A rental firm lends small assembly cells to factories that need a few months of extra screw driving or dispensing. It needs a table-mounted SCARA robot arm with two turning joints and a vertical stroke. Its tool heads need no rotation. Each has an upright back plate for four M5 screws on 21 × 35 mm, with two 4 mm pins 21 mm apart midway between the rows. Every bench has four M8 threads on a 192 mm square, and two 6 mm pins on a diagonal, ±70 mm lengthwise and ±96 mm across from its middle. The arm plugs into the firm's own 220 V control cabinet.

Hirers run arms into the ends of their travel and jam bits. Between hires, a fitter must re-zero a unit without measuring instruments. A raised head must not drop when the power fails. Rooms are dry, 5 to 40 °C.

The maker is a milling, turning and sheet-metal shop without a foundry, and has €10,000 for tooling. It will build 200 a year. Factory cost should stay under €4,500 without the cabinet.

| Need | Target or limit |
|---|---|
| Reach; stroke | 550 mm; 120 mm |
| Load at the tool | 6 kg |
| Downward thrust | 250 N |
| Pull from a tool jammed while lifting | 370 N, no damage |
| Shoulder; elbow swing | at least ±110°; ±125° |
| Joint speed; lift speed | at least 300°/s; 400 mm/s |
| Start to 300°/s, stretched, 6 kg | 0.3 s |
| Repeatability | ±0.05 mm |
| Motor power | 800 W in all |
| Height, cables included | 800 mm |
| Mass | 25 kg |
| Position kept while unplugged | 3 months |
| Full-speed blow at end of travel, 6 kg | still usable |

**Design reasoning**

## Six kilograms at full stretch

The links are 300 mm from shoulder (J1) to elbow (J2) and 265 mm from elbow to tool face, 565 mm in all. A 6 kg head alone has 6 × 0.565² = 1.9 kg m² about J1; with the links and the motor's rotor the estimate is 3.9. Reaching 300°/s (5.24 rad/s) in 0.3 s takes 3.9 × 5.24 / 0.3 = 68 N m.

The worst vertical case is a jammed tool: 370 N × 0.565 m = 209 N m of tilt at J1. The arm's own weight adds about 44, which makes 253 N m.

## Where the stroke, the gears and the leads go

| Choice | Taken | Rejected |
|---|---|---|
| Vertical stroke | Carriage on two rails inside the forearm, with an upright tool plate | A 20 mm quill, 120 mm out, bends 0.06 mm under 250 N acting 53 mm off its axis, and the heads would need a bracket. Lifting the whole arm moves both links for every screw. |
| Joint gears | Strain wave units with crossed roller bearings | A planetary gear with 3 arcmin of play moves the tool 0.49 mm at 565 mm. |
| Lift motor | Behind the slide, 97 mm from J2, with a belt | In line with the screw at 212 mm, its 1.3 kg adds 0.14 kg m² about J1. |
| Leads | Conduit from the base over the arm to the J2 axis | The 25 mm bundle would need the joints' centres, where the motor shafts stand. |

The height limit leaves room for the conduit's arch.

## Torque, thrust and what limits them

| Axis | Needed | Drive gives | Bearing load |
|---|---|---|---|
| J1 | 68 N m; about 92 with both joints starting | 400 W, 1.27 N m × 51 = 65 before losses; 39 rated, 98 peak at the reducer | 253 of 258 N m |
| J2 | about 39 N m, with both joints starting | 200 W, 0.64 × 51 = 33 before losses; 24 rated, 56 peak | 370 × 0.265 + 10 = 108 of 187 N m |
| Z | 250 N | 200 W, 0.64 × 2π / 0.010 = 402 N before losses; 340 rated | guided by two size 15 rails |

The reducers are 50:1 units. They give 51:1 here because the circular spline turns. At 300°/s the motors run at 2,550 rpm; a 100:1 unit would ask 5,050 from motors rated at 3,000. For the same reason the ball screw has a 10 mm lead: 400 mm/s is 2,400 rpm, where a 5 mm lead needs 4,800.

At peak the lift motor could pull far harder than the J1 bearing allows. (258 − 44) / 0.565 gives 379 N, so the Z drive's torque limit is locked at 370 N. Its brake holds 1.3 × 2π / 0.010 = 817 N against about 68 N of slide and head. J1 and J2 turn about vertical axes and need no brake.

## A hollow base and a box for an arm

The J1 motor hangs shaft-up in the base, under a flange that also carries the reducer. The base is a 174 × 156 mm hollow section with foot ledges 214 mm wide. It weighs about 3.2 kg. In steel the same walls would weigh 9.3 kg and take the arm from 19.5 to 25.6 kg, over the limit.

With the elbow at 90°, a jammed tool twists the inner arm with 370 × 0.265 = 98 N m. A screwed cover closes the milled channel into a box. Its 2.5 mm skin sees about 3 MPa: 98,000 / (2 × 6,200 × 2.5).

## A slide behind two slots

An upright on the forearm's floor carries both rails, 66 mm apart. The carriage bridges them and holds the ball nut. Two legs, 10 mm wide, pass through 12.5 mm slots in the hood to the tool plate. The belt runs inside the floor, 1:1 on 115 mm centres, and two screws push the motor plate back to tension it.

## When a hirer hits the end

At its full 360°/s the stretched arm carries ½ × 3.9 × 6.28² = 77 J, and the pushing drive adds 13. Urethane pads 26 mm thick meet a steel block half a degree past ±125°. Over 7.5° at 75 mm radius a pad gives 9.8 mm, so the peak is about 2 × 90 / 0.0098 = 18 kN; pins and seats are sized for 19. Two 10 mm pins hold the block and two more the striker. J2 has a smaller pair of pads, and urethane rings end the stroke half a millimetre past each end.

## One die, and the rest from stock

Milling the base from solid would start with a 19.8 kg block. The cost aim and the tooling money therefore point to one extrusion die; 200 bases use 44 m of profile a year. Everything else starts as bar, plate, tube or sheet.

| Pieces | Material | Process | What it asks of the shape |
|---|---|---|---|
| Base | aluminium 6063-T6 | extruded, sawn, milled, anodised | one section end to end, screw ribs included |
| Inner arm, its cover, forearm floor, upright, gussets, carriage, legs, top support, tool plate | aluminium 6061-T6 | milled, anodised | round pocket corners, few set-ups |
| J1 flange, J2 motor flange | aluminium 6061-T6 | turned, then milled, anodised | pilots bored in one chucking |
| Adapters, bearing housing, cap | steel C45 | turned, blackened | round outlines |
| Stop block, strikers | steel C45 | milled, blackened | flat-bar sizes |
| Buffers | TPU | sawn | plain bar, strip or tube |
| Hood, front, elbow and belt covers, gland bracket | aluminium 5052-H32 | laser; bent, rolled or welded where needed | 1.5 or 2 mm sheet |
| Rear panel, battery lid, cable anchors | steel DC01 | laser, anchors bent, zinc plated | 2 mm sheet |
| Z motor plate | steel S235 | laser, bent, zinc plated | one bend |
| Battery board | FR4 | etched, soldered | flat, 1.6 mm |

Bought: three servos with absolute encoders, two reducers, ball screw, rails, bearings, belt drive, glands, connectors and cells. One adapter design joins motor to reducer at both joints.

## Leads, memory and zero

The loom is tested before it goes in. It plugs onto feed-throughs at the rear panel, and its plugs pass 36.5 mm holes one by one. Under each gland the bundle is tied to an anchor, so the swinging arm doesn't pull on the plugs. Each encoder has its own 2.6 Ah cell, changed from outside through a lid. A 4 mm pin pushed through aligned holes sets J1 and J2 to zero.

## Building it and opening it again

The J1 drive goes into the base as one cartridge, followed by the stop, the inner arm and its cover. The forearm is built on its floor: J2 reducer, upright, rails, carriage, screw, then motors and belt. It is bolted to the inner arm from below. The loom, hood, legs and tool plate follow, and the base is closed last.

The J1 cartridge comes out once the inner arm and the stop are off. Changing the J2 motor means taking off the forearm, because its wave generator only comes out from below.

## Against the brief

| Target | Verdict |
|---|---|
| Reach, stroke | Met: 565 and 120 mm |
| 6 kg; 0.3 s start | To be tested; 68 of 98 N m at J1, about 92 with both joints starting |
| Thrust 250 N | Met: 340 N rated |
| Jammed tool, 370 N | Met at the tool face, with 2% in hand at the J1 bearing while the Z limit stays locked. Met at a screw bit's tip too: over 13 mm ahead of the face it exceeds the 258 N m allowed while J1 turns, but a jammed bit holds the arm still, and at rest the bearing bears 760. A tip 100 mm ahead makes 370 × 0.665 + 44 = 290 N m. A jam at full speed adds the drive's inertia to the pull; that is to be tested too. |
| Swing | Met: ±125°, ±140°. With both fully turned the same way, an upright conduit clears the hood by only about 8 mm; whether it rubs is to be tested. |
| Speeds | Met: 360 and 350°/s, 500 mm/s. At 360°/s the J1 motor runs at 3,060 rpm, 2% over its rated speed. |
| ±0.05 mm | To be tested |
| 800 W, 220 V | Met: 400 + 200 + 200 W |
| Height 800 mm | Met by estimate: 657 mm as drawn, with J1 turned by 32°, and about 690 when J1 is fully turned and the conduit's ends come closer |
| 25 kg | 19.5 kg estimated; to be weighed |
| 3 months unplugged | Met with fresh cells: 2.6 Ah at 1 mA lasts 108 days |
| End-of-travel blow | To be tested. The arm's side would reach the conduit gland at 133.7°, only 0.7° past the end of a full blow. The J2 reducer must be inspected after such a crash. Stopping at 18,000 × 0.075 / 3.9 = 346 rad/s² would ask 6 × 0.265 × 0.565 × 346 = 311 N m of it to keep the head in line, against 56 peak. The J2 motor yields, so the real shock load has to be worked out before release; if it is over the reducer's momentary limit, J2 needs a larger reducer or a slip clutch. |
| Head stays up without power | Missed if the belt breaks. With a whole belt the motor's brake holds 817 against 68 N, but it acts through the belt, so a broken one would let the head drop. A brake that closes without current must act on the ball screw itself, and a broken belt must trip it too. How the break is sensed, and where the brake goes, have to be worked out: the hood leaves only 5 mm above the screw's end. The model below doesn't have this brake yet, which holds up its release. |
| Re-zero without instruments | Met at J1 and J2, with a plain pin. The lift has no pin hole; zeroing it against its lower bumper is to be tested. |
| Bench and head patterns | Met: four M8 bolts on 192 mm square, 6 mm pin holes at ±70 and ±96 mm; four M5 on 21 × 35 mm, 4 mm pin holes 21 mm apart midway between the rows |
| Dry rooms, 5 to 40 °C | To be tested. The hood's slots are unsealed, so dust can reach the rails. |
| €4,500; €10,000 tooling | Not costed; the parts and the die must be priced before release. The extruded base, the shared adapter and stock sheet and bar serve them. |

design.py (build123d, millimetres) builds the pieces and their assembly, and ends with product, the parts list, where each made piece names the folder of its shop programs. Its other words: bodies: what moves as one, the first standing still; joins: how the copies of a body hold; joints: a tree, each at 0 in the pose drawn; flexible: thin and springy; stops: copies that meet at the end of a range; couples: gears, screws, belts and cables; cables: drawn only; order: each copy with the way it comes from, and how far; show: about six seconds of the product at work; stands: false if it is held, hung or bolted down; mounted: what a wall, door or bench holds; yearly: how many are made in a year; spec: the ratings, loads, sizes and flows of such a product; drives: what moves each axis; tools: tool points with their payload; unit: two parts of one bought reducer or screw; tolerances: datums, sizes and fits that matter, by piece. Part 1 of 4:

FILE: design.py
"""Three-axis SCARA robot, 300 + 250 mm, with an enclosed vertical slide of 120 mm."""

import math
from typing import NamedTuple

from build123d import *


# ---------------------------------------------------------------- axes
ARM_LENGTH = 300  # J1 to J2
J1_RANGE, J2_RANGE, STROKE = 125, 140, 120
OVERRUN = 0.5  # between each end of the slide's stroke and its bumper, which can give 2.5 before a leg meets its slot's end
J1_POSE, J2_POSE, Z_POSE = -31.6, 79.4, 55
# Z's servo drive limits its torque both ways, to what the J1 bearing allows at full reach; the factory sets and locks that limit
Z_RATED, Z_LIMIT = 340, 370  # N
RATIO = 50  # both strain wave reducers; they give one more, as the circular spline is the side that turns against the motor's case

# ---------------------------------------------------------------- threads and fits
PITCH = {3: 0.5, 4: 0.7, 5: 0.8, 6: 1, 36: 2}
CLEAR = {3: 3.4, 4: 4.5, 5: 5.5, 6: 6.6}
COUNTERBORE = {4: 8, 5: 9.5, 6: 11}
LEAD_IN = 0.5  # chamfer of pilots and seats
EDGE_BREAK, RIM_BREAK = 0.3, 0.2  # of cut edges that a hand meets; the smaller at the rims of holes and recesses
PILOT_PLAY = 0.02  # comes off the spigot
COVER_GAP = 0.3  # round a sheet cover in its recess
SQUEEZE = 0.5  # of urethane buffers in their seats, over twice the cord's tolerance
DOWEL_D, TIGHT, SLIP = 4, 0.02, 0.03  # stock reamers: under size where a dowel is pressed in, over size where a pair slides in
SEAL_GROOVES = {1: (1.5, 0.8), 1.5: (2, 1.2)}  # width and depth by the O-ring's cord, which is squeezed by a fifth; an O-ring is (bore, cord)
KEYWAYS = {3: (1.8, 1.4), 5: (3, 2.3)}  # DIN 6885 depths in shaft and hub, by the key's width
SPOT_D, SPOT_DEPTH, STAR_WASHER_T = 12, 0.3, 0.8  # bare seat of an earth terminal on an anodised piece, and its toothed washer

# ---------------------------------------------------------------- base
BASE_L, BASE_W, BASE_H, BASE_R = 220, 174, 156, 14
BASE_FRONT = -76
BASE_REAR = BASE_FRONT + BASE_L
BASE_WALL, BASE_ROOF, BASE_SOLE, BASE_RIB_R = 7, 12, 8, 5.5
FOOT_W, FOOT_T, FOOT_PITCH, FOOT_HOLE = 214, 13, 192, 10  # four M8 bolts
FOOT_ROOT_R, FOOT_EDGE_R = 1.5, 0.5
FOOT_HOLES = [(BASE_FRONT + BASE_L / 2 + i * FOOT_PITCH / 2, j * FOOT_PITCH / 2) for i in (-1, 1) for j in (-1, 1)]
COVER_T, COVER_INSET, COVER_LIFT = 2, 0.5, 2
COVER_SCREWS = [(y, z) for y in (-81, 81) for z in (10, 75, 140)] + [(0, 10), (0, 148)]
COVER_THREAD = 5
BASE_GLAND_X = 115
BASE_EARTH_AT, BASE_EARTH_Z = (BASE_GLAND_X, 0), 12.5  # a seat in the sole's rib, where a driver reaches it through the gland's hole
DATUM_D, DATUM_DEPTH, DATUM_PITCH = 6, 8, 140  # two H7 holes under the foot, for pins in the bench
DATUM_HOLES = [(BASE_FRONT + BASE_L / 2 + i * DATUM_PITCH / 2, i * FOOT_PITCH / 2) for i in (-1, 1)]

# rear panel, as (y, z)
POWER_AT, POWER_D, POWER_PINS = (-50, 36), 28, 16
ENCODER_AT, ENCODER_D = (-9, 36), 24
PANEL_SOCKETS = [(-58, 72), (-30, 72)]
PANEL_UNIONS = [(-58, 96), (-34, 96)]
EARTH_STUDS = [(y, 130) for y in (-66, -50, -34)]  # from the supply, to the base, to the forearm
BOARD_AT, BOARD_L, BOARD_W, BOARD_R, BOARD_T, BOARD_PLUG_X = (44, 76), 104, 58, 2, 1.6, 40
HATCH_PLAY, BATTERY_LID_W, BATTERY_LID_H = 1, 64, 128
BATTERY_LID_SCREWS = [(y, z) for y in (-22, 22) for z in (-59, 59)]  # from the board's middle
BOARD_HOLES = [(x, y) for x in (-47.5, 47.5) for y in (-24.5, 24.5)]
STANDOFF_D, STANDOFF_L = 4.2, 8
CELL_D, CELL_L = 14.5, 50.5  # IEC AA size
HOLDER_L, HOLDER_W, HOLDER_H = 57.5, 16.5, 12
HOLDERS = [(-13, y) for y in (-18, 0, 18)]
PEG_D, PEGS = 2.6, [(-23.25, 6), (23.25, -6)]  # of a Keystone 2460 holder

# ---------------------------------------------------------------- servos: 60 mm frame
SERVO_SQUARE, SERVO_CORNER_D, SERVO_FLANGE_T = 60, 80, 7.5
SERVO_PILOT, SERVO_PCD, SHAFT_D, SHAFT_L = 50, 70, 14, 30
STATOR_400, STATOR_200, BRAKE_L, ENCODER_L = 88, 68, 35, 22
ROTOR_D, SOCKET_Y, PLUG_OUT, PLUG_TAIL = 30, 11.5, 8, 16
POWER_SOCKET, BRAKE_SOCKET, ENCODER_SOCKET = (11, 11), (9.5, 14), (15, 6.5)  # width and height: no plug goes onto another kind's socket
SHOULDER_D, SHOULDER_Z = 17, 4  # the shaft's step, where it leaves the case
SERVO_SEAL = (54, 1.5)  # under the face of the J1 and J2 servos
FLAT_DEPTH, SHAFT_TAP = 0.5, 12.5  # flats for set screws, and the DIN 332 M5 centre
SHAFT_KEY, SHAFT_KEY_Z = (5, 16), 19  # the Z servo has a key in place of the flats

# wave generator adapter, the same for J1 and J2; z from the wave generator's seat
ADAPTER_SPIGOT, ADAPTER_SPIGOT_L = 20, 6
ADAPTER_D, ADAPTER_T, ADAPTER_PCD = 38, 7, 31
ADAPTER_HUB, ADAPTER_L, ADAPTER_SET_Z = 26, 32, -25
ADAPTER_REACH = 39  # from the servo's face
SHAFT_END = SHAFT_L - ADAPTER_REACH
GENERATOR_WEB = 5


class Hat(NamedTuple):
    """Catalogue sizes of a hat-type strain wave unit with its crossed roller bearing (the SHF-2SH pattern); lengths count from the seat of its brim."""

    d: float
    pcd: float
    screw: int
    ring_l: float
    spline_d: float
    spline_pcd: float
    thread: float
    length: float
    teeth_d: float
    brim_seal: tuple
    spline_seal: tuple


HAT_SCREWS, SPLINE_SCREWS, HAT_BRIM, HAT_ROLLER_Z = 12, 16, 3, -9

# ---------------------------------------------------------------- J1
# size 25: its bearing allows 258 N m of tilt and bears 760 at rest; at full reach the arm's weight and a pull at Z's limit make 253
J1_HAT = Hat(d=110, pcd=102, screw=4, ring_l=22, spline_d=85, spline_pcd=77, thread=8.5, length=34, teeth_d=64, brim_seal=(90, 1.5), spline_seal=(67, 1.5))
FLANGE_D, FLANGE_T, FLANGE_PCD, FLANGE_SCREWS = 146, 10, 133, 16
FLANGE_SINK, SERVO_THREAD, FLANGE_DOWEL_DEPTH = 5.5, 11, 6
FLANGE_SPIGOT, FLANGE_SPIGOT_L, FLANGE_PLAY, FLANGE_BOSS, FLANGE_DEPTH = 120, 21, 0.2, 84, 28
J1_SERVO_Z = BASE_H - FLANGE_DEPTH
J1_ADAPTER_Z = J1_SERVO_Z + ADAPTER_REACH
# J1 stop: a block on the base, and a striker with two buffers under the arm; the block is a plain wedge, its ends drawn out to the buffers' width
STOP_H, STOP_INSIDE_R, STOP_REAR = 20, 56.5, 91.5
STOP_GAP, STOP_SINK, STOP_BOLT_X, STOP_PITCH = 0.5, 11, 82.5, 12.5
STOP_PIN_D, STOP_PIN_L = 10, 30
STOP_SCREWS = [(STOP_BOLT_X, k * STOP_PITCH) for k in (-1, 0, 1)]
STOP_PINS = [(STOP_BOLT_X, k * STOP_PITCH) for k in (-2, 2)]
# a buffer meets the block half a degree past the range, and takes 90 J in the next 7.5 with 19 kN, short of the gland;
# at full speed the straight arm brings 77 J with its rotor and 6 kg, and a drive that goes on pushing adds 13
BUFFER_GAP = 0.5
BUFFER_TURN, BUFFER_R, BUFFER_FACE = 20, 75, 17  # a buffer's face is turned from the arm's axis, and lies off J1; its middle is BUFFER_R along it
BUFFER_W, BUFFER_T, BUFFER_H, BUFFER_RELIEF = 36, 26, 10, 4  # it bulges into a relief in the arm
STOP_TURN, STOP_END = J1_RANGE + BUFFER_GAP + BUFFER_TURN - 180, BUFFER_R + BUFFER_W / 2
STRIKER_NOSE, STRIKER_LAP = (104, 8), 2  # it laps past the buffers, which spread as they give
STRIKER_SCREWS, STRIKER_PINS = [(65, 0), (97, 0)], [(83, -11), (83, 11)]  # the blow's line runs between the pins

# ---------------------------------------------------------------- inner arm; x from J1, z from its underside
ARM_Z, ARM_H, ARM_R1, ARM_R2, ARM_EDGE = 177, 60, 64, 52, 2
LID_T, LID_SKIN, LID_INSET, LID_GAP, LID_RIM = 12, 2.5, 3, 0.2, 12  # the arm's cover
LID_END_R, LID_CORNER_R = 50.5, 4.5
# twelve M5 grip the cover along both walls with 1.2 kN each, where Z's limit asks 0.8 at most;
# at the shoulder, where the base keeps a driver off, two dowels take the shear
LID_SCREW_X, LID_DOWEL_X, LID_SCREW_INSET = (110, 144, 178, 212, 246, 262), (20,), 9.5
LID_SCREWS, LID_DOWELS = (
    [(x, side * (ARM_R1 - LID_SCREW_INSET - (ARM_R1 - ARM_R2) * x / ARM_LENGTH)) for x in row for side in (-1, 1)] for row in (LID_SCREW_X, LID_DOWEL_X)
)
LID_SCREW_SINK, LID_THREAD, LID_DOWEL_D, LID_DOWEL_L, LID_DOWEL_SEAT, LID_DOWEL_DEPTH = 25, 8.5, 6, 20, 13, 8
ARM_WALL, ARM_POCKET_R, ARM_BOSS_R, ARM_BOSS_BLEND = 5, 10, 7, 8.5
ARM_SEAT_Z, ARM_HUB_T, ARM_ROOT_T, ARM_SUMP_D, ARM_SUMP = 3, 16, 16, 56, 2  # over the J1 reducer
J1_HAT_Z = ARM_Z + ARM_SEAT_Z - J1_HAT.length
ARM_POCKETS = [(-ARM_R1, 104, ARM_SEAT_Z + ARM_HUB_T), (54, 104, ARM_ROOT_T), (116, 172, ARM_WALL), (184, 240, ARM_WALL)]  # from, to, floor
ELBOW_SINK, ELBOW_SEAT_T, ELBOW_ROOM_D, ELBOW_SUMP_D, ELBOW_SUMP = 5, 20, 72, 40, 4
ELBOW_COVER_D, ELBOW_COVER_T, ELBOW_COVER_PCD = 93, 1.5, 83

# ---------------------------------------------------------------- J2
# size 20: its bearing allows 187 N m of tilt and bears 390 at rest; the forearm's weight and a pull at Z's limit make 108
J2_HAT = Hat(d=90, pcd=84, screw=3, ring_l=19, spline_d=70, spline_pcd=62, thread=6, length=29, teeth_d=52, brim_seal=(75, 1.5), spline_seal=(54.5, 1))
J2_HAT_Z = ARM_Z + ARM_H - ELBOW_SINK + J2_HAT.length
# the motor flange lets the servo in and out with its adapter on; the wave generator, whose long axis is 50.6, goes on and off from below
J2_FLANGE_D, J2_FLANGE_T, J2_FLANGE_PCD, J2_FLANGE_THREAD = 88, 9, 80, 8.5
J2_SPIGOT, J2_SPIGOT_L, J2_FLANGE_SEAL = 54, 5, (58, 1.5)
# J2 stop: the striker's lug runs in a track of the arm, and meets a buffer 1 degree past the range; 13 J squeeze that by a third, with 5 kN
GROOVE_R, GROOVE_W, GROOVE_DEPTH, GROOVE_CORNER = 43, 12, 17, 3.25
BUMP_GAP, BUMP_ANGLE, BUMP_W, BUMP_T, BUMP_CORNER, BUMP_SINK = 1, 166, 9.5, 14, 3.5, 4
BUMP_H = GROOVE_DEPTH + BUMP_SINK
LUG_W, LUG_L, LUG_ANGLE = 11, 15.5, BUMP_ANGLE - J2_RANGE - BUMP_GAP
# the striker's foot is let into the forearm's floor, clear of the reducer; z from the floor's underside
FOOT_X, FOOT_SPAN, FOOT_CORNER, FOOT_PLAY = (20, 66), 36, 5, 0.05
FOOT_DEPTH, FOOT_HANG, FOOT_SINK, FOOT_THREAD, FOOT_SCREWS = 8, 2, 5.5, 13, [(57, -10), (57, 10)]
RING_GAP, HEAD_ROOM_D = 0.3, 6.5

# mastering, with both axes at zero and a 4 mm gauge pin: from inside the base through roof and flange into the J1 striker,
# and from under the elbow cover through the arm into the J2 striker
MASTER_DEPTH, MASTER_CLEAR, MASTER_TURN = 8, 5, 7.5

# ---------------------------------------------------------------- forearm; x from J2, heights above the table
HOOD_FRONT, HOOD_W, HOOD_Z, HOOD_TOP, HOOD_T = 250, 105, 265, 492, 1.5
HOOD_H = HOOD_TOP - HOOD_Z
HOOD_SCREW_Z, HOOD_SIDE_SCREWS, HOOD_FRONT_SCREWS = 272, (13, 103, 193), (-32.5, 32.5)
HOOD_TOP_SCREWS = [(0, -32), (0, 32)]
HOOD_PLAY, HOOD_HOLE, HOOD_NOSE_R = 0.25, 4.2, 1.8
# the earth stud is welded low into the right side's rounded end, where it passes clear of the gland bracket; its terminal hangs plumb
HOOD_STUD_TURN, HOOD_STUD_Z = -120, 320
HOOD_WRAP, HOOD_GAP = 62, 47  # the sides stop short of each other at the back, so that the hood lifts clear of the conduit
BACK_FOOT_ANGLE, BACK_FOOT_Z, BACK_FOOT_H = 55, 259, 30  # the cover over that gap has a wide foot
BACK_ANGLE, BACK_SCREW_Z = 35, (300, 470)
BACK_STANDOFF_D, BACK_STANDOFF_L, BACK_SAG = 7.1, 6, 0.1  # M4; the curved cover seats on their ends, which stop short by its sag
SLOT_W, SLOT_L, SLOT_R, SLOT_Z = 12.5, 166, 0.8, 369
TOP_SOCKETS = [(121, -19), (121, 19)]
TOP_UNIONS = [(42, -14), (42, 14)]
FLOOR_Z, FLOOR_H = 240, 38
FLOOR_R = HOOD_W / 2 - HOOD_T - HOOD_PLAY
FLOOR_FRONT = HOOD_FRONT - HOOD_T - HOOD_PLAY
FLOOR_RIM, DECK_Z, REAR_DECK_Z, REAR_DECK_END, TRAY_CORNER = 6, 269, 274, 110, 8.5
LEDGE_Z, RIM_RELIEF, RIM_TAPER_X, RIM_THREAD = HOOD_Z - 0.5, 2, 205, 5  # under the hood the rim is drawn in at the back and the front corners
BELT_ROOM_W, BELT_ROOM_X, BELT_ROOM_Z, PULLEY_WAY = 56, 102, 260, 30
BELT_COVER_X, BELT_COVER_W, BELT_COVER_T, BELT_COVER_R = (68, 244), 88, 1.5, 10
BELT_COVER_SCREWS, BUTTON_THREAD = [(x, y) for x in (80, 140, 234) for y in (-38, 38)], 8
FRAME_SCREW_SINK = 11
J2_SERVO_Z = REAR_DECK_Z + J2_FLANGE_T
J2_ADAPTER_Z = J2_SERVO_Z - ADAPTER_REACH
# the gland bracket lies on the upright's top, and its post stands on the floor's ledge
BRACKET_REAR, BRACKET_FLANGE_X, BRACKET_FRONT = -40, -7, 161
BRACKET_T, BRACKET_DEPTH, BRACKET_TONGUE, BRACKET_HOLE, BRACKET_BEVEL = 2, 48, 52, 5, 30
BRACKET_TOP = HOOD_TOP - HOOD_T
BRACKET_SCREW_Z = (450, 475)
POST_X, POST_W, POST_HOLE, POST_SCREW_Y, POST_SCREW_Z, POST_THREAD = BACK_STANDOFF_L + BACK_SAG - HOOD_W / 2, 36, 3.8, 5.5, 269.5, 7
CLINCH_D, LOCK_WASHER_T, WASHER_T = 4.2, 0.5, 1

# ---------------------------------------------------------------- Z slide
SCREW_X, SCREW_D, SCREW_LEAD = 212, 16, 10
NUT_D, NUT_L, NUT_FLANGE_D, NUT_FLANGE_T, NUT_FLATS, NUT_PCD = 28, 42, 48, 10, 40, 38  # short end-cap nut with a DIN 69051 flange
NUT_ROOM_D = NUT_D + 0.5  # the nut is set to the screw before its screws are tightened
LEG_Y, LEG_W, LEG_H, LEG_L, LEG_SCREW_PITCH = 35.5, 10, 40, 11, 20
SLIDE_Z = SLOT_Z - STROKE / 2 + Z_POSE  # middle of the legs
PLATE_FACE, PLATE_T, PLATE_W, PLATE_TONGUE_W, PLATE_H, PLATE_CORNER = 265, 8, 90, 52, 54, 4
PLATE_COLUMN, PLATE_ROW, PLATE_ROWS_Z, PLATE_SINK = 21, 17.5, -7.5, 5.2
PLATE_THREADS = [(i * PLATE_COLUMN / 2, PLATE_ROWS_Z + j * PLATE_ROW) for i in (-1, 1) for j in (-1, 1)]
PLATE_PINS = [(i * PLATE_COLUMN / 2, PLATE_ROWS_Z) for i in (-1, 1)]
LEG_SCREWS = [(i * LEG_Y, j * LEG_SCREW_PITCH / 2) for i in (-1, 1) for j in (-1, 1)]
LEG_DOWELS = [(i * LEG_Y, 0) for i in (-1, 1)]
UPRIGHT_X, UPRIGHT_T, UPRIGHT_W, UPRIGHT_LAND, UPRIGHT_CORNER = 150, 10, 86, 2, 3
UPRIGHT_TOP = BRACKET_TOP - BRACKET_T
UPRIGHT_DOWEL_Y, FRAME_Y, EARTH_SCREWS = 22, 37, [(0, 435), (0, 420)]
GUSSET_T, GUSSET_FOOT, GUSSET_BEVEL, GUSSET_H, GUSSET_SCREW_X = 10, 32, 20, 160, 124
GUSSET_SCREW_Z = (320, 400)
FRAME_SCREWS = [(x, side * FRAME_Y) for x in (UPRIGHT_X + UPRIGHT_T / 2, GUSSET_SCREW_X) for side in (-1, 1)]
FRAME_DOWELS = [(UPRIGHT_X + UPRIGHT_T / 2, side * UPRIGHT_DOWEL_Y) for side in (-1, 1)]
# size 15 miniature rail with a long block
RAIL_Y, RAIL_Z, RAIL_L, RAIL_W, RAIL_H, RAIL_PITCH, RAIL_SINK = 33, 380, 190, 15, 10, 40, 4.5
BLOCK_TOP, BLOCK_W, BLOCK_L, BLOCK_PITCH, BLOCK_THREAD, BLOCK_RISE = 16, 32, 58.8, 25, 4, 12.5
RAIL_X = UPRIGHT_X + UPRIGHT_T
RAIL_SCREWS = [(side * RAIL_Y, RAIL_Z + k * RAIL_PITCH) for side in (-1, 1) for k in range(-2, 3)]
BLOCK_SCREWS = [(side * RAIL_Y + i * BLOCK_PITCH / 2, BLOCK_RISE + j * BLOCK_PITCH / 2) for side in (-1, 1) for i in (-1, 1) for j in (-1, 1)]
CARRIAGE_W, CARRIAGE_T, CARRIAGE_TOP, SHELF_T, SHELF_R = 98, 9, 30, 14, 8.5
CARRIAGE_BACK = RAIL_X + BLOCK_TOP - SCREW_X
CARRIAGE_FRONT = PLATE_FACE - PLATE_T - LEG_L - SCREW_X
NUT_Z = SLIDE_Z + LEG_H / 2  # seat of the nut's flange
# fixed bearing: a pair of 7001
FIXED_BORE, FIXED_D, FIXED_W, FIXED_Z = 12, 28, 8, 270
HOUSING_D, HOUSING_PILOT, HOUSING_PILOT_L, HOUSING_LIP_D, HOUSING_PCD = 56, 33, 3, 23, 46
HOUSING_TOP = FIXED_Z + 2 * FIXED_W
HOUSING_ROOM_D, HOUSING_HOLE = HOUSING_PILOT + 1.5, 4.8  # the housing floats on the deck until the screw is set to the rails
JOURNAL_SHORT, JOURNAL_RELIEF = 2, 1  # the plain journal ends inside the lower ring, so that the lock nut has thread to spare
CAP_D, CAP_T, CAP_PCD, CAP_GAP = 46, 5, 38, 0.4
HOUSING_H, HOUSING_THREAD, CAP_THREAD = HOUSING_TOP - DECK_Z - CAP_GAP, 9.5, 8
LOCK_NUT_T, LOCK_NUT_ROOM, DRIVE_END_D = 6, 2, 10  # a socket reaches the nut in the housing's relief
BUMPER_D, BUMPER_BORE, BUMPER_SINK = 28, 18, 3
# floating bearing: 6000
FLOAT_BORE, FLOAT_D, FLOAT_W, FLOAT_PLAY = 10, 26, 8, 0.5
# the top support reaches down the upright behind the carriage; a web parts its bumper from its bearing; z from its underside
SUPPORT_Z, SUPPORT_D, SUPPORT_W, SUPPORT_T, SUPPORT_WEB, SUPPORT_KEY_WAY = 467, 48, 32, 17, 4, 5.5
HEEL_T, HEEL_L, SUPPORT_Y = 13, 26, 10
SUPPORT_SCREWS = [(side * SUPPORT_Y, z) for z in (-18, 8) for side in (-1, 1)]
SUPPORT_DOWELS = [(side * SUPPORT_Y, -5) for side in (-1, 1)]
SUPPORT_BACK = RAIL_X + UPRIGHT_LAND - SCREW_X
FLOAT_Z = SUPPORT_Z + BUMPER_SINK + SUPPORT_WEB + FLOAT_PLAY
NUT_LOWEST = SLOT_Z - STROKE / 2 - OVERRUN + LEG_H / 2 + NUT_FLANGE_T - NUT_L
NUT_HIGHEST = SLOT_Z + STROKE / 2 + OVERRUN + LEG_H / 2 + NUT_FLANGE_T
BUMPER_Z = HOUSING_TOP + CAP_T - BUMPER_SINK
BUMPER_L, TOP_BUMPER_L = NUT_LOWEST - BUMPER_Z, SUPPORT_Z + BUMPER_SINK - NUT_HIGHEST
# T5 belt drive, 1 to 1
BELT_PITCH, BELT_TEETH, BELT_W, PULLEY_TEETH = 5, 66, 10, 20
BELT_CENTRES = (BELT_TEETH - PULLEY_TEETH) * BELT_PITCH / 2
PULLEY_R = PULLEY_TEETH * BELT_PITCH / (2 * math.pi)
PULLEY_Z, PULLEY_FACE, PULLEY_FLANGE_D, PULLEY_FLANGE_T, PULLEY_HUB_D, PULLEY_L = 242.5, 12, 36, 1.5, 26, 21
# each pulley is keyed, and an end screw sunk in its underside draws it against its shaft's shoulder, by a hardened washer that spans the bore
PULLEY_SINK_D, PULLEY_SINK, PULLEY_DRAW = 20, 7, 0.5
MOTOR_WASHER, SCREW_WASHER = (5.5, 18, 2), (4.3, 14, 2)
SCREW_KEY, SCREW_KEY_Z, SCREW_TAP = (3, 10), 257, 12
SCREW_SOCKET = 5  # a key in its top end holds the ball screw while lock nut and end screw are tightened
Z_SERVO_X = SCREW_X - BELT_CENTRES
# motor plate; x from the motor's axis
MOUNT_T, MOUNT_REAR, MOUNT_EAR_END, MOUNT_FRONT, MOUNT_W, MOUNT_EARS_W, MOUNT_H = 6, -37, 10, 48, 61, 88, 33
MOUNT_SLOTS = [(x, side * FRAME_Y) for x in (-27, 0) for side in (-1, 1)]
MOUNT_TRAVEL, TENSION_Y, TENSION_Z, TENSION_L = 6, 20, 296, 16
Z_SERVO_Z = REAR_DECK_Z + MOUNT_T

# ---------------------------------------------------------------- fittings
CONDUIT_D, GLAND_D, GLAND_H, GLAND_THREAD, GLAND_THREAD_L, GLAND_BORE = 34.5, 44, 36, 36, 20, 29
GLAND_HOLE = GLAND_THREAD + 0.5  # plain, in roof and bracket: the loom's plugs pass it before its glands are seated
SOCKET_THREAD, SOCKET_HEX, SOCKET_H = 16, 19, 7  # M12 A-coded, IEC 61076-2-101
UNION_THREAD, UNION_HEX, UNION_H, UNION_TAIL, AIR_TUBE_D = 12, 14, 12, 15, 4
# the connectors and the user sockets are feed-throughs: the loom plugs onto a threaded tail behind each
TAIL_L, TAIL_THREAD_L, TAIL_DEPTH, LOOM_PLUG_L = 18, 7, 6, 24
POWER_TAIL, ENCODER_TAIL, SOCKET_TAIL = 22, 18, 12
TERMINAL_T, TERMINAL_END = 0.75, (13, 0, 2)
WELD_STUD_L, WELD_FLANGE_D = 8, 5.5
# bore, outside and thickness: a toothed washer round the weld stud's flange bites into the hood, and a plain one over it seats the terminal
STUD_STAR, STUD_WASHER = (6.4, 11, 1.2), (4.3, 9, 0.8)
# cable anchor: a fork under each gland's nut, with a leg that the leads are tied to; z from the wall it lies on
ANCHOR_T, FORK_W, FORK_X, ANCHOR_W, ANCHOR_NECK, NECK_L = 2, 50, (-24, 14), 20, 12, 6
ANCHOR_KNEE, ANCHOR_LEAN, ANCHOR_DEPTH, TIE_DEPTH = 34, 35, 48, 40
LANE_R, BUNDLE_R = 9, 12.5
ANCHOR_TAB = BUNDLE_R + ANCHOR_T / 2
ANCHOR_DROP = ANCHOR_T / 2 + (ANCHOR_KNEE - ANCHOR_TAB) / math.tan(math.radians(ANCHOR_LEAN))


# ================================================================ features
def turned(*outline):
    """A solid of revolution about z, from its (radius, z) outline."""
    with BuildPart() as solid:
        with BuildSketch(Plane.XZ):
            with BuildLine():
                Polyline(*outline, close=True)
            make_face()
        revolve(axis=Axis.Z)
    return solid.part


class Bore(BasePartObject):
    """A flat-bottomed or through bore that goes down from where it is placed, with a lead-in if it is a seat."""

    def __init__(self, d, depth, lead=0):
        mouth = [(d / 2 + lead, 0), (d / 2, -lead)] if lead else [(d / 2, 0)]
        super().__init__(turned((0, 0), *mouth, (d / 2, -depth), (0, -depth)), mode=Mode.SUBTRACT)


def drill_depth(d, thread):
    """Full-diameter depth of the tap drill under a blind thread."""
    return thread + 2 * PITCH[d]


class TappedHole(BasePartObject):
    """A blind metric thread, with the tap drill's run-out and point below it."""

    def __init__(self, d, thread):
        core, depth = (d - PITCH[d]) / 2, drill_depth(d, thread)
        super().__init__(turned((0, 0), (d / 2, 0), (d / 2, -thread), (core, -thread), (core, -depth), (0, -depth - 0.36 * core)), mode=Mode.SUBTRACT)


class DowelHole(BasePartObject):
    """A blind reamed hole, with the drill's run-out and point below it."""

    def __init__(self, d, depth):
        r, core = d / 2, round(d) / 2 - 0.1
        super().__init__(turned((0, 0), (r + 0.3, 0), (r, -0.3), (r, -depth), (core, -depth), (core, -depth - 0.6), (0, -depth - 0.6 - 0.36 * core)), mode=Mode.SUBTRACT)


class SealGroove(BasePartObject):
    """The face groove that seats an O-ring."""

    def __init__(self, seal):
        width, depth = SEAL_GROOVES[seal[1]]
        inner, outer = ((sum(seal) + side * width) / 2 for side in (-1, 1))
        super().__init__(turned((inner, 0), (outer, 0), (outer, -depth), (inner, -depth)), mode=Mode.SUBTRACT)


class Boss(BasePartObject):
    """A cylinder between two heights."""

    def __init__(self, d, z0, z1, mode=Mode.ADD):
        super().__init__(turned((0, z0), (d / 2, z0), (d / 2, z1), (0, z1)), mode=mode)


UP, DOWN, FRONT, BACK = (0, 0, 1), (0, 0, -1), (1, 0, 0), (-1, 0, 0)


def facing(point, way):
    """A place on a face whose outward normal is way."""
    return Plane(point, z_dir=way).location


def on_top(points, z):
    return [Pos(x, y, z) for x, y in points]


def underneath(points, z):
    return [facing((x, y, z), DOWN) for x, y in points]


def on_end(points, x, way, rise=0):
    """Places on a face across x, from (y, z)."""
    return [facing((x, y, z + rise), way) for y, z in points]


def ring(pcd, count, start=0, x=0):
    """Points of a bolt circle."""
    return [(x + pcd / 2 * math.cos(a), pcd / 2 * math.sin(a)) for a in (math.radians(start + 360 * k / count) for k in range(count))]


def pair(y, z=0):
    return [(-y, z), (y, z)]


def swung(angle, x, y=0):
    """A point turned about the origin."""
    a = math.radians(angle)
    return x * math.cos(a) - y * math.sin(a), x * math.sin(a) + y * math.cos(a)


def both_sides(*points):
    """An outline that is symmetric about x, from its half at +y, anticlockwise."""
    return [*points, *[(x, -y) for x, y in points[::-1]]]


def sector(r, width, angle):
    """A piece of a ring, angle to each side of +x."""
    with BuildSketch() as piece:
        Circle(r + width / 2)
        Circle(r - width / 2, mode=Mode.SUBTRACT)
        Polygon((0, 0), swung(-angle, 4 * r), swung(angle, 4 * r), align=None, mode=Mode.INTERSECT)
    return piece.sketch


def d_shape(r, front, corner):
    """Plan of the forearm: half round about J2, square at the front."""
    with BuildSketch() as plan:
        with BuildLine():
            Polyline((0, -r), (front, -r), (front, r), (0, r))
            ThreePointArc((0, r), (-r, 0), (0, -r))
        make_face()
        if corner:
            fillet(plan.vertices().group_by(Axis.X)[-1], corner)
    return plan.sketch


SERVO_HOLES = ring(SERVO_PCD, 4, 45)
ADAPTER_HOLES = ring(ADAPTER_PCD, 4, 45)
FLANGE_HOLES = ring(FLANGE_PCD, FLANGE_SCREWS)
FLANGE_DOWEL, J1_MASTER = (swung(180 + turn, FLANGE_PCD / 2) for turn in (180 / FLANGE_SCREWS, -MASTER_TURN))  # between the front screws
J1_STRIKER_MASTER, J2_MASTER = swung(180, *J1_MASTER), (GROOVE_R, 0)
J1_HAT_HOLES, J2_HAT_HOLES = ring(J1_HAT.pcd, HAT_SCREWS), ring(J2_HAT.pcd, HAT_SCREWS, -15)
J1_SPLINE_HOLES, J2_SPLINE_HOLES = (ring(hat.spline_pcd, SPLINE_SCREWS) for hat in (J1_HAT, J2_HAT))
J2_FLANGE_HOLES = ring(J2_FLANGE_PCD, 4)
ELBOW_COVER_HOLES = ring(ELBOW_COVER_PCD, 4, 45)
HOUSING_HOLES = ring(HOUSING_PCD, 4)
CAP_HOLES = ring(CAP_PCD, 4, 45)
NUT_HOLES = ring(NUT_PCD, 4, 45)
BUFFER_PLACES = [Rot(0, 0, side * BUFFER_TURN) * Pos(BUFFER_R, side * (BUFFER_FACE - BUFFER_T / 2)) for side in (-1, 1)]
BUMP_PLACES = [Pos(ARM_LENGTH, 0) * Rot(0, 0, side * BUMP_ANGLE) * Pos(GROOVE_R, 0) for side in (-1, 1)]
SET_SCREW_WAYS = [(1, 0, 0), (0, 1, 0)]


# ================================================================ base
def base_section():
    """The extruded section, across (y, z)."""
    with BuildSketch() as room:
        with Locations((0, BASE_SOLE)):
            Rectangle(BASE_W - 2 * BASE_WALL, BASE_H - BASE_ROOF - BASE_SOLE, align=(Align.CENTER, Align.MIN))
        with Locations(COVER_SCREWS[:-1]):  # ribs that take the covers' screws
            Circle(BASE_RIB_R, mode=Mode.SUBTRACT)
        fillet(room.vertices().filter_by(lambda v: abs(v.Y - BASE_SOLE) < 0.01 or abs(v.Y + BASE_ROOF - BASE_H) < 0.01 or abs(abs(v.X) + BASE_WALL - BASE_W / 2) < 0.01), 3)
    with BuildSketch() as section:
        Rectangle(BASE_W, BASE_H, align=(Align.CENTER, Align.MIN))
        fillet(section.vertices().group_by(Axis.Y)[-1], BASE_R)
        Rectangle(FOOT_W, FOOT_T, align=(Align.CENTER, Align.MIN))
        fillet(section.vertices().group_by(Axis.Y)[1].sort_by(Axis.X)[1:3], FOOT_ROOT_R)
        fillet(section.vertices().filter_by(lambda v: abs(v.X) > FOOT_W / 2 - 0.01).group_by(Axis.Y)[-1], FOOT_EDGE_R)
        add(room.sketch, mode=Mode.SUBTRACT)
    return section.sketch


def make_base():
    with BuildPart() as base:
        with BuildSketch(Plane.YZ.offset(BASE_FRONT)):
            add(base_section())
        extrude(amount=BASE_L)
        chamfer(base.edges().filter_by(Axis.X).group_by(Axis.Z)[0], LEAD_IN)
        chamfer([edge for end in base.faces().filter_by(Axis.X) for edge in end.edges()], EDGE_BREAK)
        with Locations(on_top(FOOT_HOLES, FOOT_T) + underneath(FOOT_HOLES, 0)):
            Bore(FOOT_HOLE, FOOT_T / 2, RIM_BREAK)
        with Locations((0, 0, BASE_H)):
            Bore(FLANGE_SPIGOT, BASE_ROOF, LEAD_IN)
        with Locations(on_top(FLANGE_HOLES, BASE_H)):
            Bore(5, BASE_ROOF)
        with Locations(on_top([FLANGE_DOWEL], BASE_H)):
            Bore(DOWEL_D + SLIP, BASE_ROOF, 0.3)
        with Locations(on_top([J1_MASTER], BASE_H)):
            Bore(DOWEL_D, BASE_ROOF, 0.3)
        with Locations(on_top(STOP_SCREWS, BASE_H)):
            Bore(6, BASE_ROOF)
        with Locations(on_top(STOP_PINS, BASE_H)):
            Bore(STOP_PIN_D + SLIP, BASE_ROOF, LEAD_IN)
        with Locations(underneath(DATUM_HOLES, 0)):
            DowelHole(DATUM_D, DATUM_DEPTH)
        with Locations((BASE_GLAND_X, 0, BASE_H)):
            Bore(GLAND_HOLE, BASE_ROOF, LEAD_IN)
        with Locations([BASE_EARTH_AT]):
            Boss(SPOT_D, BASE_EARTH_Z, BASE_EARTH_Z + BASE_RIB_R, mode=Mode.SUBTRACT)
            Boss(4, 0, BASE_EARTH_Z, mode=Mode.SUBTRACT)
        with Locations(on_end(COVER_SCREWS, BASE_FRONT, BACK) + on_end(COVER_SCREWS, BASE_REAR, FRONT)):
            TappedHole(3, COVER_THREAD)
    return base.part


def cover_blank():
    with BuildSketch() as blank:
        with Locations((0, COVER_LIFT)):
            Rectangle(BASE_W - 2 * COVER_INSET, BASE_H - COVER_INSET - COVER_LIFT, align=(Align.CENTER, Align.MIN))
        fillet(blank.vertices().group_by(Axis.Y)[-1], BASE_R - COVER_INSET)
        fillet(blank.vertices().group_by(Axis.Y)[0], 1)
        with Locations(COVER_SCREWS):
            Circle(CLEAR[3] / 2, mode=Mode.SUBTRACT)
    return blank.sketch


def make_front_cover():
    with BuildPart() as cover:
        extrude(cover_blank(), amount=COVER_T)
    return cover.part


STANDOFFS = [(y, x) for x, y in BOARD_HOLES]


def make_rear_panel():
    with BuildPart() as panel:
        extrude(cover_blank(), amount=COVER_T)
        for points, d in (([POWER_AT], POWER_D), ([ENCODER_AT], ENCODER_D), (PANEL_SOCKETS, SOCKET_THREAD), (PANEL_UNIONS, UNION_THREAD)):
            with Locations(on_top(points, COVER_T)):
                Bore(d + 0.4, COVER_T)
        with Locations(on_top(EARTH_STUDS, COVER_T)):
            Bore(4, COVER_T)
        with BuildSketch(), Locations(BOARD_AT):  # the battery board's hatch
            RectangleRounded(BOARD_W + 2 * HATCH_PLAY, BOARD_L + 2 * HATCH_PLAY, BOARD_R + HATCH_PLAY)
            with Locations(BATTERY_LID_SCREWS):
                Circle(CLINCH_D / 2)
        extrude(amount=COVER_T, mode=Mode.SUBTRACT)
    return panel.part


def make_battery_lid():
    """Carries the battery board, so that the cells are changed from outside with the base shut."""
    with BuildPart() as lid:
        with BuildSketch():
            RectangleRounded(BATTERY_LID_W, BATTERY_LID_H, 4)
            with Locations(BATTERY_LID_SCREWS):
                Circle(CLEAR[3] / 2, mode=Mode.SUBTRACT)
            with Locations(STANDOFFS):
                Circle(STANDOFF_D / 2, mode=Mode.SUBTRACT)
        extrude(amount=COVER_T)
    return lid.part


def make_battery_board():
    with BuildPart() as board:
        with BuildSketch():
            RectangleRounded(BOARD_L, BOARD_W, BOARD_R)
            with Locations(BOARD_HOLES):
                Circle(1.6, mode=Mode.SUBTRACT)
            with Locations(HOLDERS), Locations(PEGS):
                Circle(PEG_D / 2, mode=Mode.SUBTRACT)
        extrude(amount=BOARD_T)
    return board.part


# ================================================================ J1
def make_j1_flange():
    """Carries the reducer above and the servo below; z = 0 seats on the base."""
    seat = J1_HAT_Z - BASE_H
    with BuildPart() as flange:
        Boss(FLANGE_D, 0, FLANGE_T)
        Boss(FLANGE_SPIGOT - FLANGE_PLAY, -FLANGE_SPIGOT_L, 0)
        Boss(FLANGE_BOSS, -FLANGE_DEPTH, -FLANGE_SPIGOT_L)
        rims = flange.edges().filter_by(GeomType.CIRCLE).group_by(Axis.Z)
        chamfer([rims[0][0], rims[1].sort_by(SortBy.RADIUS)[-1], rims[-1][0]], LEAD_IN)
        with Locations((0, 0, FLANGE_T)):
            Bore(J1_HAT.d, FLANGE_T - seat, LEAD_IN)
        with Locations((0, 0, seat)):
            SealGroove(J1_HAT.brim_seal)
        with Locations(facing((0, 0, -FLANGE_DEPTH), DOWN)):
            Bore(SERVO_PILOT, FLANGE_DEPTH, LEAD_IN)
            SealGroove(SERVO_SEAL)
        with Locations(on_top(FLANGE_HOLES, FLANGE_T)):
            Bore(COUNTERBORE[5], FLANGE_SINK)
            Bore(CLEAR[5], FLANGE_T)
        with Locations(on_top([J1_MASTER], FLANGE_T)):
            Bore(MASTER_CLEAR, FLANGE_T)
        with Locations(underneath([FLANGE_DOWEL], 0)):
            DowelHole(DOWEL_D - TIGHT, FLANGE_DOWEL_DEPTH)
        with Locations(on_top(J1_HAT_HOLES, seat)):
            Bore(J1_HAT.screw, seat + FLANGE_SPIGOT_L)
        with Locations(underneath(SERVO_HOLES, -FLANGE_DEPTH)):
            TappedHole(5, SERVO_THREAD)
    return flange.part


ADAPTER_SET_PLACES = [facing(Vector(way) * ADAPTER_HUB / 2 + (0, 0, ADAPTER_SET_Z), way) for way in SET_SCREW_WAYS]


def make_adapter():
    """Joins a servo's shaft to its wave generator, which seats on z = 0."""
    with BuildPart() as adapter:
        Boss(ADAPTER_HUB, -ADAPTER_L, -ADAPTER_T)
        Boss(ADAPTER_D, -ADAPTER_T, 0)
        Boss(ADAPTER_SPIGOT - PILOT_PLAY, 0, ADAPTER_SPIGOT_L)
        ends = adapter.edges().filter_by(GeomType.CIRCLE).sort_by(Axis.Z)
        chamfer([ends[0], ends[-1]], LEAD_IN)
        with Locations(facing((0, 0, -ADAPTER_L), DOWN)):
            Bore(SHAFT_D, ADAPTER_L + SHAFT_END, LEAD_IN)
        Hole(CLEAR[5] / 2)
        with Locations(on_top(ADAPTER_HOLES, 0)):
            Bore(3, ADAPTER_T)
        with Locations(ADAPTER_SET_PLACES):
            Bore(4, ADAPTER_HUB / 2 - 4)
    return adapter.part


def stop_plan(inside_r):
    """Its ends are the faces that the buffers meet."""
    with BuildSketch() as plan:
        half = [swung(-STOP_TURN, *point) for point in ((STOP_END, -2 * BUFFER_FACE), (STOP_END, -BUFFER_FACE), (STOP_END / 2, -BUFFER_FACE))]
        Polygon(*both_sides(*half), align=None)
        Rectangle(2 * STOP_REAR, BASE_W, mode=Mode.INTERSECT)
        Circle(inside_r, mode=Mode.SUBTRACT)
    return plan.sketch


def make_j1_stop():
    """Stands on the base behind the flange, on two pins; its head reaches in over the flange."""
    with BuildPart() as stop:
        extrude(stop_plan(STOP_INSIDE_R), amount=STOP_H)
        Boss(FLANGE_D + 2 * STOP_GAP, 0, FLANGE_T + STOP_GAP, mode=Mode.SUBTRACT)
        with Locations(on_top(STOP_SCREWS, STOP_H)):
            Bore(COUNTERBORE[6], STOP_SINK)
            Bore(CLEAR[6], STOP_H)
        with Locations(underneath(STOP_PINS, 0)):
            Bore(STOP_PIN_D - TIGHT, STOP_H, LEAD_IN)
    return stop.part


def j1_striker_plan():
    """A wedge that backs both buffers over their whole width."""
    back = [swung(BUFFER_TURN, along, BUFFER_FACE - BUFFER_T) for along in (STOP_END + STRIKER_LAP, STOP_END / 2)]
    with BuildSketch() as plan:
        Polygon(*both_sides(STRIKER_NOSE, *back), align=None)
        Circle(STOP_INSIDE_R, mode=Mode.SUBTRACT)
    return plan.sketch


def make_j1_striker():
    """Hangs under the inner arm, on two pins; z = 0 seats on the arm."""
    with BuildPart() as striker:
        extrude(j1_striker_plan(), amount=-BUFFER_H)
        with Locations(STRIKER_SCREWS):
            Bore(6, BUFFER_H)
        with Locations(STRIKER_PINS):
            Bore(STOP_PIN_D - TIGHT, BUFFER_H, LEAD_IN)
        with Locations(underneath([J1_STRIKER_MASTER], -BUFFER_H)):
            Bore(DOWEL_D, BUFFER_H, 0.3)
    return striker.part


def make_j1_buffer():
    """Urethane of 65 Shore D; a full blow squeezes it by three eighths."""
    with BuildPart() as buffer:
        Box(BUFFER_W, BUFFER_T, BUFFER_H, align=(Align.CENTER, Align.CENTER, Align.MAX))
    return buffer.part


# ================================================================ inner arm
def arm_plan(inset=0):
    """Two half-round ends and their tangents."""
    lean = math.asin((ARM_R1 - ARM_R2) / ARM_LENGTH)
    r1, r2 = ARM_R1 - inset, ARM_R2 - inset
    (x1, y1), (x2, y2) = [(x + r * math.sin(lean), r * math.cos(lean)) for x, r in ((0, r1), (ARM_LENGTH, r2))]
    with BuildSketch() as plan:
        with BuildLine():
            Line((x1, -y1), (x2, -y2))
            ThreePointArc((x2, -y2), (ARM_LENGTH + r2, 0), (x2, y2))
            Line((x2, y2), (x1, y1))
            ThreePointArc((x1, y1), (-r1, 0), (x1, -y1))
        make_face()
    return plan.sketch


def lid_plan(inset=0):
    """The arm's cover ends under the forearm, in an arc about J2."""
    with BuildSketch() as plan:
        add(arm_plan(LID_INSET + inset))
        with Locations((ARM_LENGTH, 0)):
            Circle(LID_END_R + inset, mode=Mode.SUBTRACT)
        fillet(plan.vertices().group_by(Axis.X)[-1], LID_CORNER_R - inset)
    return plan.sketch


def arm_pocket(x0, x1, inset, corner):
    with BuildSketch() as pocket:
        add(arm_plan(inset))
        with Locations(((x0 + x1) / 2, 0)):
            Rectangle(x1 - x0, 2 * ARM_R1, mode=Mode.INTERSECT)
        fillet(pocket.vertices().filter_by(lambda v: min(abs(v.X - x0), abs(v.X - x1)) < 0.01), corner)
    return pocket.sketch


def arm_room(x0, x1):
    """A pocket of the arm; its walls swell into bosses for the cover's screws and dowels."""
    bosses = [point for point in LID_SCREWS + LID_DOWELS if x0 < point[0] < x1]
    with BuildSketch() as room:
        add(arm_pocket(x0, x1, ARM_WALL, ARM_POCKET_R))
        for boss in bosses:
            with Locations(boss):
                Circle(ARM_BOSS_R, mode=Mode.SUBTRACT)
            fillet(room.vertices().filter_by(lambda v: math.dist((v.X, v.Y), boss) < ARM_BOSS_R + 0.01).sort_by(lambda v: abs(v.Y))[-2:], ARM_BOSS_BLEND)
    return room.sketch


def buffer_relief(place):
    with BuildSketch() as relief:
        with Locations(place):
            RectangleRounded(BUFFER_W + 2, BUFFER_T - 6, 3.5)
    return relief.sketch


def striker_track():
    """A ring about J2, parted by the web that backs both buffers."""
    with BuildSketch() as track:
        with Locations((ARM_LENGTH, 0)):
            Circle(GROOVE_R + GROOVE_W / 2)
            Circle(GROOVE_R - GROOVE_W / 2, mode=Mode.SUBTRACT)
            Polygon(*both_sides(*[swung(BUMP_ANGLE, GROOVE_R + side * GROOVE_W, BUMP_T / 2) for side in (-1, 1)]), align=None, mode=Mode.SUBTRACT)
        fillet(track.vertices().filter_by(lambda v: abs(v.Y) > 0.01), GROOVE_CORNER)
    return track.sketch


def bump_seat(place):
    with BuildSketch() as seat:
        with Locations(place):
            RectangleRounded(BUMP_W - SQUEEZE, BUMP_T - SQUEEZE, GROOVE_CORNER)
    return seat.sketch

def make_inner_arm():
    elbow_seat, track_floor = ARM_H - ELBOW_SINK, ARM_H - GROOVE_DEPTH
    with BuildPart() as arm:
        extrude(arm_plan(), amount=ARM_H)
        fillet(arm.edges().group_by(Axis.Z)[-1], ARM_EDGE)
        chamfer(arm.edges().group_by(Axis.Z)[0], LEAD_IN)
        with BuildSketch(Plane.XY.offset(ARM_H)):
            add(lid_plan())
        extrude(amount=-LID_T, mode=Mode.SUBTRACT)
        chamfer(arm.edges(Select.LAST).group_by(Axis.Z)[-1], RIM_BREAK)
        for x0, x1, floor in ARM_POCKETS:
            with BuildSketch(Plane.XY.offset(floor)):
                add(arm_room(x0, x1))
            extrude(amount=ARM_H - LID_T - floor, mode=Mode.SUBTRACT)
        with Locations(underneath(LID_SCREWS, 0)):
            Bore(COUNTERBORE[5], LID_SCREW_SINK, RIM_BREAK)
            Bore(CLEAR[5], ARM_H - LID_T)
        with Locations(on_top(LID_DOWELS, ARM_H - LID_T)):
            DowelHole(LID_DOWEL_D - TIGHT, LID_DOWEL_SEAT)
        # shoulder
        with Locations(facing((0, 0, 0), DOWN)):
            Bore(J1_HAT.spline_d, ARM_SEAT_Z, LEAD_IN)
            Bore(ARM_SUMP_D, ARM_SEAT_Z + ARM_SUMP)
        with Locations(facing((0, 0, ARM_SEAT_Z), DOWN)):
            SealGroove(J1_HAT.spline_seal)
        with Locations(J1_SPLINE_HOLES):
            Hole(CLEAR[J1_HAT.screw] / 2)
        with Locations(STRIKER_SCREWS):
            Hole(CLEAR[6] / 2)
        with Locations(underneath(STRIKER_PINS, 0)):
            Bore(STOP_PIN_D + SLIP, ARM_ROOT_T, LEAD_IN)
        for place in BUFFER_PLACES:
            extrude(buffer_relief(place), amount=BUFFER_RELIEF, mode=Mode.SUBTRACT)
            chamfer(arm.edges(Select.LAST).group_by(Axis.Z)[0], RIM_BREAK)
        # elbow
        with Locations((ARM_LENGTH, 0, ARM_H)):
            Bore(J2_HAT.spline_d, ELBOW_SINK, LEAD_IN)
            Bore(ELBOW_SUMP_D, ELBOW_SINK + ELBOW_SUMP)
        with Locations((ARM_LENGTH, 0, elbow_seat)):
            SealGroove(J2_HAT.spline_seal)
        with Locations(facing((ARM_LENGTH, 0, 0), DOWN)):
            Bore(ELBOW_COVER_D, ELBOW_COVER_T, RIM_BREAK)
            Bore(ELBOW_ROOM_D, elbow_seat - ELBOW_SEAT_T)
        with Locations((ARM_LENGTH, 0)), Locations(underneath(ELBOW_COVER_HOLES, ELBOW_COVER_T)):
            TappedHole(3, BUTTON_THREAD)
        with Locations((ARM_LENGTH, 0)), Locations(J2_SPLINE_HOLES):
            Hole(CLEAR[J2_HAT.screw] / 2)
        with BuildSketch(Plane.XY.offset(ARM_H)):
            add(striker_track())
        extrude(amount=-GROOVE_DEPTH, mode=Mode.SUBTRACT)
        chamfer(arm.edges(Select.LAST).group_by(Axis.Z)[-1], RIM_BREAK)
        with BuildSketch(Plane.XY.offset(track_floor)):
            add([bump_seat(place) for place in BUMP_PLACES])
        extrude(amount=-BUMP_SINK, mode=Mode.SUBTRACT)
        with Locations((ARM_LENGTH, 0)), Locations(on_top([J2_MASTER], track_floor)):
            Bore(DOWEL_D, track_floor, 0.3)
        with Locations((ARM_LENGTH, 0)), Locations(underneath([J2_MASTER], 0)):
            Bore(MASTER_CLEAR, track_floor - 2 * MASTER_DEPTH)
    return arm.part


def lid_pocket():
    return arm_pocket(-ARM_R1, ARM_POCKETS[-1][1], LID_INSET + LID_RIM, ARM_POCKET_R)


def make_arm_cover():
    """Closes the arm into a box section; it is screwed from below, so that its top stays plain."""
    with BuildPart() as cover:
        extrude(lid_plan(LID_GAP), amount=LID_T)
        extrude(lid_pocket(), amount=LID_T - LID_SKIN, mode=Mode.SUBTRACT)
        with Locations(underneath(LID_SCREWS, 0)):
            TappedHole(5, LID_THREAD)
        with Locations(underneath(LID_DOWELS, 0)):
            DowelHole(LID_DOWEL_D + SLIP, LID_DOWEL_DEPTH)
    return cover.part


def make_elbow_cover():
    with BuildPart() as cover:
        Boss(ELBOW_COVER_D - 2 * COVER_GAP, 0, ELBOW_COVER_T)
        with Locations(ELBOW_COVER_HOLES):
            Hole(CLEAR[3] / 2)
    return cover.part


def make_j2_buffer():
    """Urethane of 55 Shore D; narrower than its track, so that it has room to bulge."""
    with BuildPart() as buffer:
        with BuildSketch():
            RectangleRounded(BUMP_W, BUMP_T, BUMP_CORNER)
        extrude(amount=BUMP_H)
    return buffer.part


def foot_plan(play=0, inside_r=0):
    """The J2 striker's foot, and its pocket in the forearm's floor."""
    with BuildSketch() as plan:
        with Locations((sum(FOOT_X) / 2, 0)):
            RectangleRounded(FOOT_X[1] - FOOT_X[0] - 2 * play, FOOT_SPAN - 2 * play, FOOT_CORNER + play)
        if inside_r:
            Circle(inside_r, mode=Mode.SUBTRACT)
    return plan.sketch


def lug_plan():
    """Its ends meet the buffers flat."""
    with BuildSketch() as plan:
        add(sector(GROOVE_R, LUG_W, LUG_ANGLE))
        Polygon(*both_sides(*[swung(LUG_ANGLE, GROOVE_R + side * LUG_W, -BUMP_T / 2) for side in (1, -1)]), align=None, mode=Mode.INTERSECT)
        fillet(plan.vertices().filter_by(lambda v: abs(v.Y) > 0.01), 0.5)
    return plan.sketch


def make_j2_striker():
    """Its foot is keyed into the forearm's floor, and reaches in under the reducer to carry the lug; z = 0 is the floor's underside."""
    shelf = J2_HAT_Z - J2_HAT.ring_l - RING_GAP - FLOOR_Z
    with BuildPart() as striker:
        with BuildSketch(Plane.XY.offset(-FOOT_HANG)):
            add(foot_plan(FOOT_PLAY, GROOVE_R - LUG_W / 2))
        extrude(amount=FOOT_HANG + FOOT_DEPTH)
        Boss(J2_HAT.d + 2 * RING_GAP, shelf, FOOT_DEPTH, mode=Mode.SUBTRACT)
        with BuildSketch(Plane.XY.offset(-FOOT_HANG)):
            add(lug_plan())
        extrude(amount=-LUG_L)
        with Locations(on_top(J2_HAT_HOLES[:2], shelf)):  # room for two heads of the reducer's screws
            Bore(HEAD_ROOM_D, shelf + FOOT_HANG)
        with Locations(underneath(FOOT_SCREWS, -FOOT_HANG)):
            Bore(COUNTERBORE[5], FOOT_SINK)
            Bore(CLEAR[5], FOOT_HANG + FOOT_DEPTH)
        with Locations(underneath([J2_MASTER], -FOOT_HANG - LUG_L)):
            DowelHole(DOWEL_D, MASTER_DEPTH)
    return striker.part


def make_j2_motor_flange():
    """Stays on the J2 servo; z = 0 seats on the rear deck."""
    with BuildPart() as flange:
        Boss(J2_FLANGE_D, 0, J2_FLANGE_T)
        Boss(J2_SPIGOT - PILOT_PLAY, -J2_SPIGOT_L, 0)
        ends = flange.edges().filter_by(GeomType.CIRCLE).sort_by(Axis.Z)
        chamfer([ends[0], ends[-1]], LEAD_IN)
        with Locations((0, 0, J2_FLANGE_T)):
            Bore(SERVO_PILOT, J2_FLANGE_T + J2_SPIGOT_L, LEAD_IN)
            SealGroove(SERVO_SEAL)
        with Locations(on_top(SERVO_HOLES, J2_FLANGE_T)):
            Bore(5, J2_FLANGE_T)
        with Locations(J2_FLANGE_HOLES):
            Hole(CLEAR[4] / 2)
    return flange.part


# ================================================================ forearm
def floor_plan():
    return d_shape(FLOOR_R, FLOOR_FRONT, 1)


def rim_plan():
    """The hood bears only where its screws are; the flat at the back seats the bracket's post."""
    with BuildSketch() as plan:
        with Locations((RIM_RELIEF, 0)):
            add(d_shape(FLOOR_R, RIM_TAPER_X - RIM_RELIEF, 0))
        Polygon(*both_sides((FLOOR_FRONT, FLOOR_R - RIM_RELIEF), (RIM_TAPER_X, FLOOR_R)), align=None)
        fillet(plan.vertices().group_by(Axis.X)[-1], RIM_RELIEF)
        with Locations((POST_X, 0)):
            Rectangle(HOOD_W, HOOD_W, align=(Align.MAX, Align.CENTER), mode=Mode.SUBTRACT)
    return plan.sketch


def tray_plan():
    return d_shape(FLOOR_R - FLOOR_RIM, FLOOR_FRONT - FLOOR_RIM, TRAY_CORNER)


def front_deck_plan():
    with BuildSketch() as plan:
        with Locations((REAR_DECK_END, 0)):
            RectangleRounded(FLOOR_FRONT - FLOOR_RIM - REAR_DECK_END, 2 * (FLOOR_R - FLOOR_RIM), TRAY_CORNER, align=(Align.MIN, Align.CENTER))
    return plan.sketch


def belt_cover_plan(gap=0):
    with BuildSketch() as plan:
        with Locations((sum(BELT_COVER_X) / 2, 0)):
            RectangleRounded(BELT_COVER_X[1] - BELT_COVER_X[0] - 2 * gap, BELT_COVER_W - 2 * gap, BELT_COVER_R - gap)
    return plan.sketch


def belt_room():
    with BuildSketch() as room:
        with Locations(((BELT_ROOM_X + SCREW_X) / 2, 0)):
            SlotCenterToCenter(SCREW_X - BELT_ROOM_X, BELT_ROOM_W)
    return room.sketch


def pulley_way():
    with BuildSketch() as way:
        with Locations((Z_SERVO_X, 0)):
            SlotCenterToCenter(MOUNT_TRAVEL, PULLEY_WAY)
    return way.sketch


def hood_screw_places(side, front, z):
    """Three along each side, two at the front."""
    return [facing((x, s * side, z), (0, s, 0)) for s in (-1, 1) for x in HOOD_SIDE_SCREWS] + [facing((front, y, z), FRONT) for y in HOOD_FRONT_SCREWS]


MOUNT_SCREWS = [(Z_SERVO_X + x, y) for x, y in MOUNT_SLOTS]
MOUNT_THREAD = 13
RIM_PLACES = hood_screw_places(FLOOR_R, FLOOR_FRONT, HOOD_SCREW_Z - FLOOR_Z)
BLIND_RIM_PLACES, OPEN_RIM_PLACES = ([p for p in RIM_PLACES if (p.position.X < REAR_DECK_END) == blind] for blind in (True, False))
POST_SCREWS = pair(POST_SCREW_Y, POST_SCREW_Z)
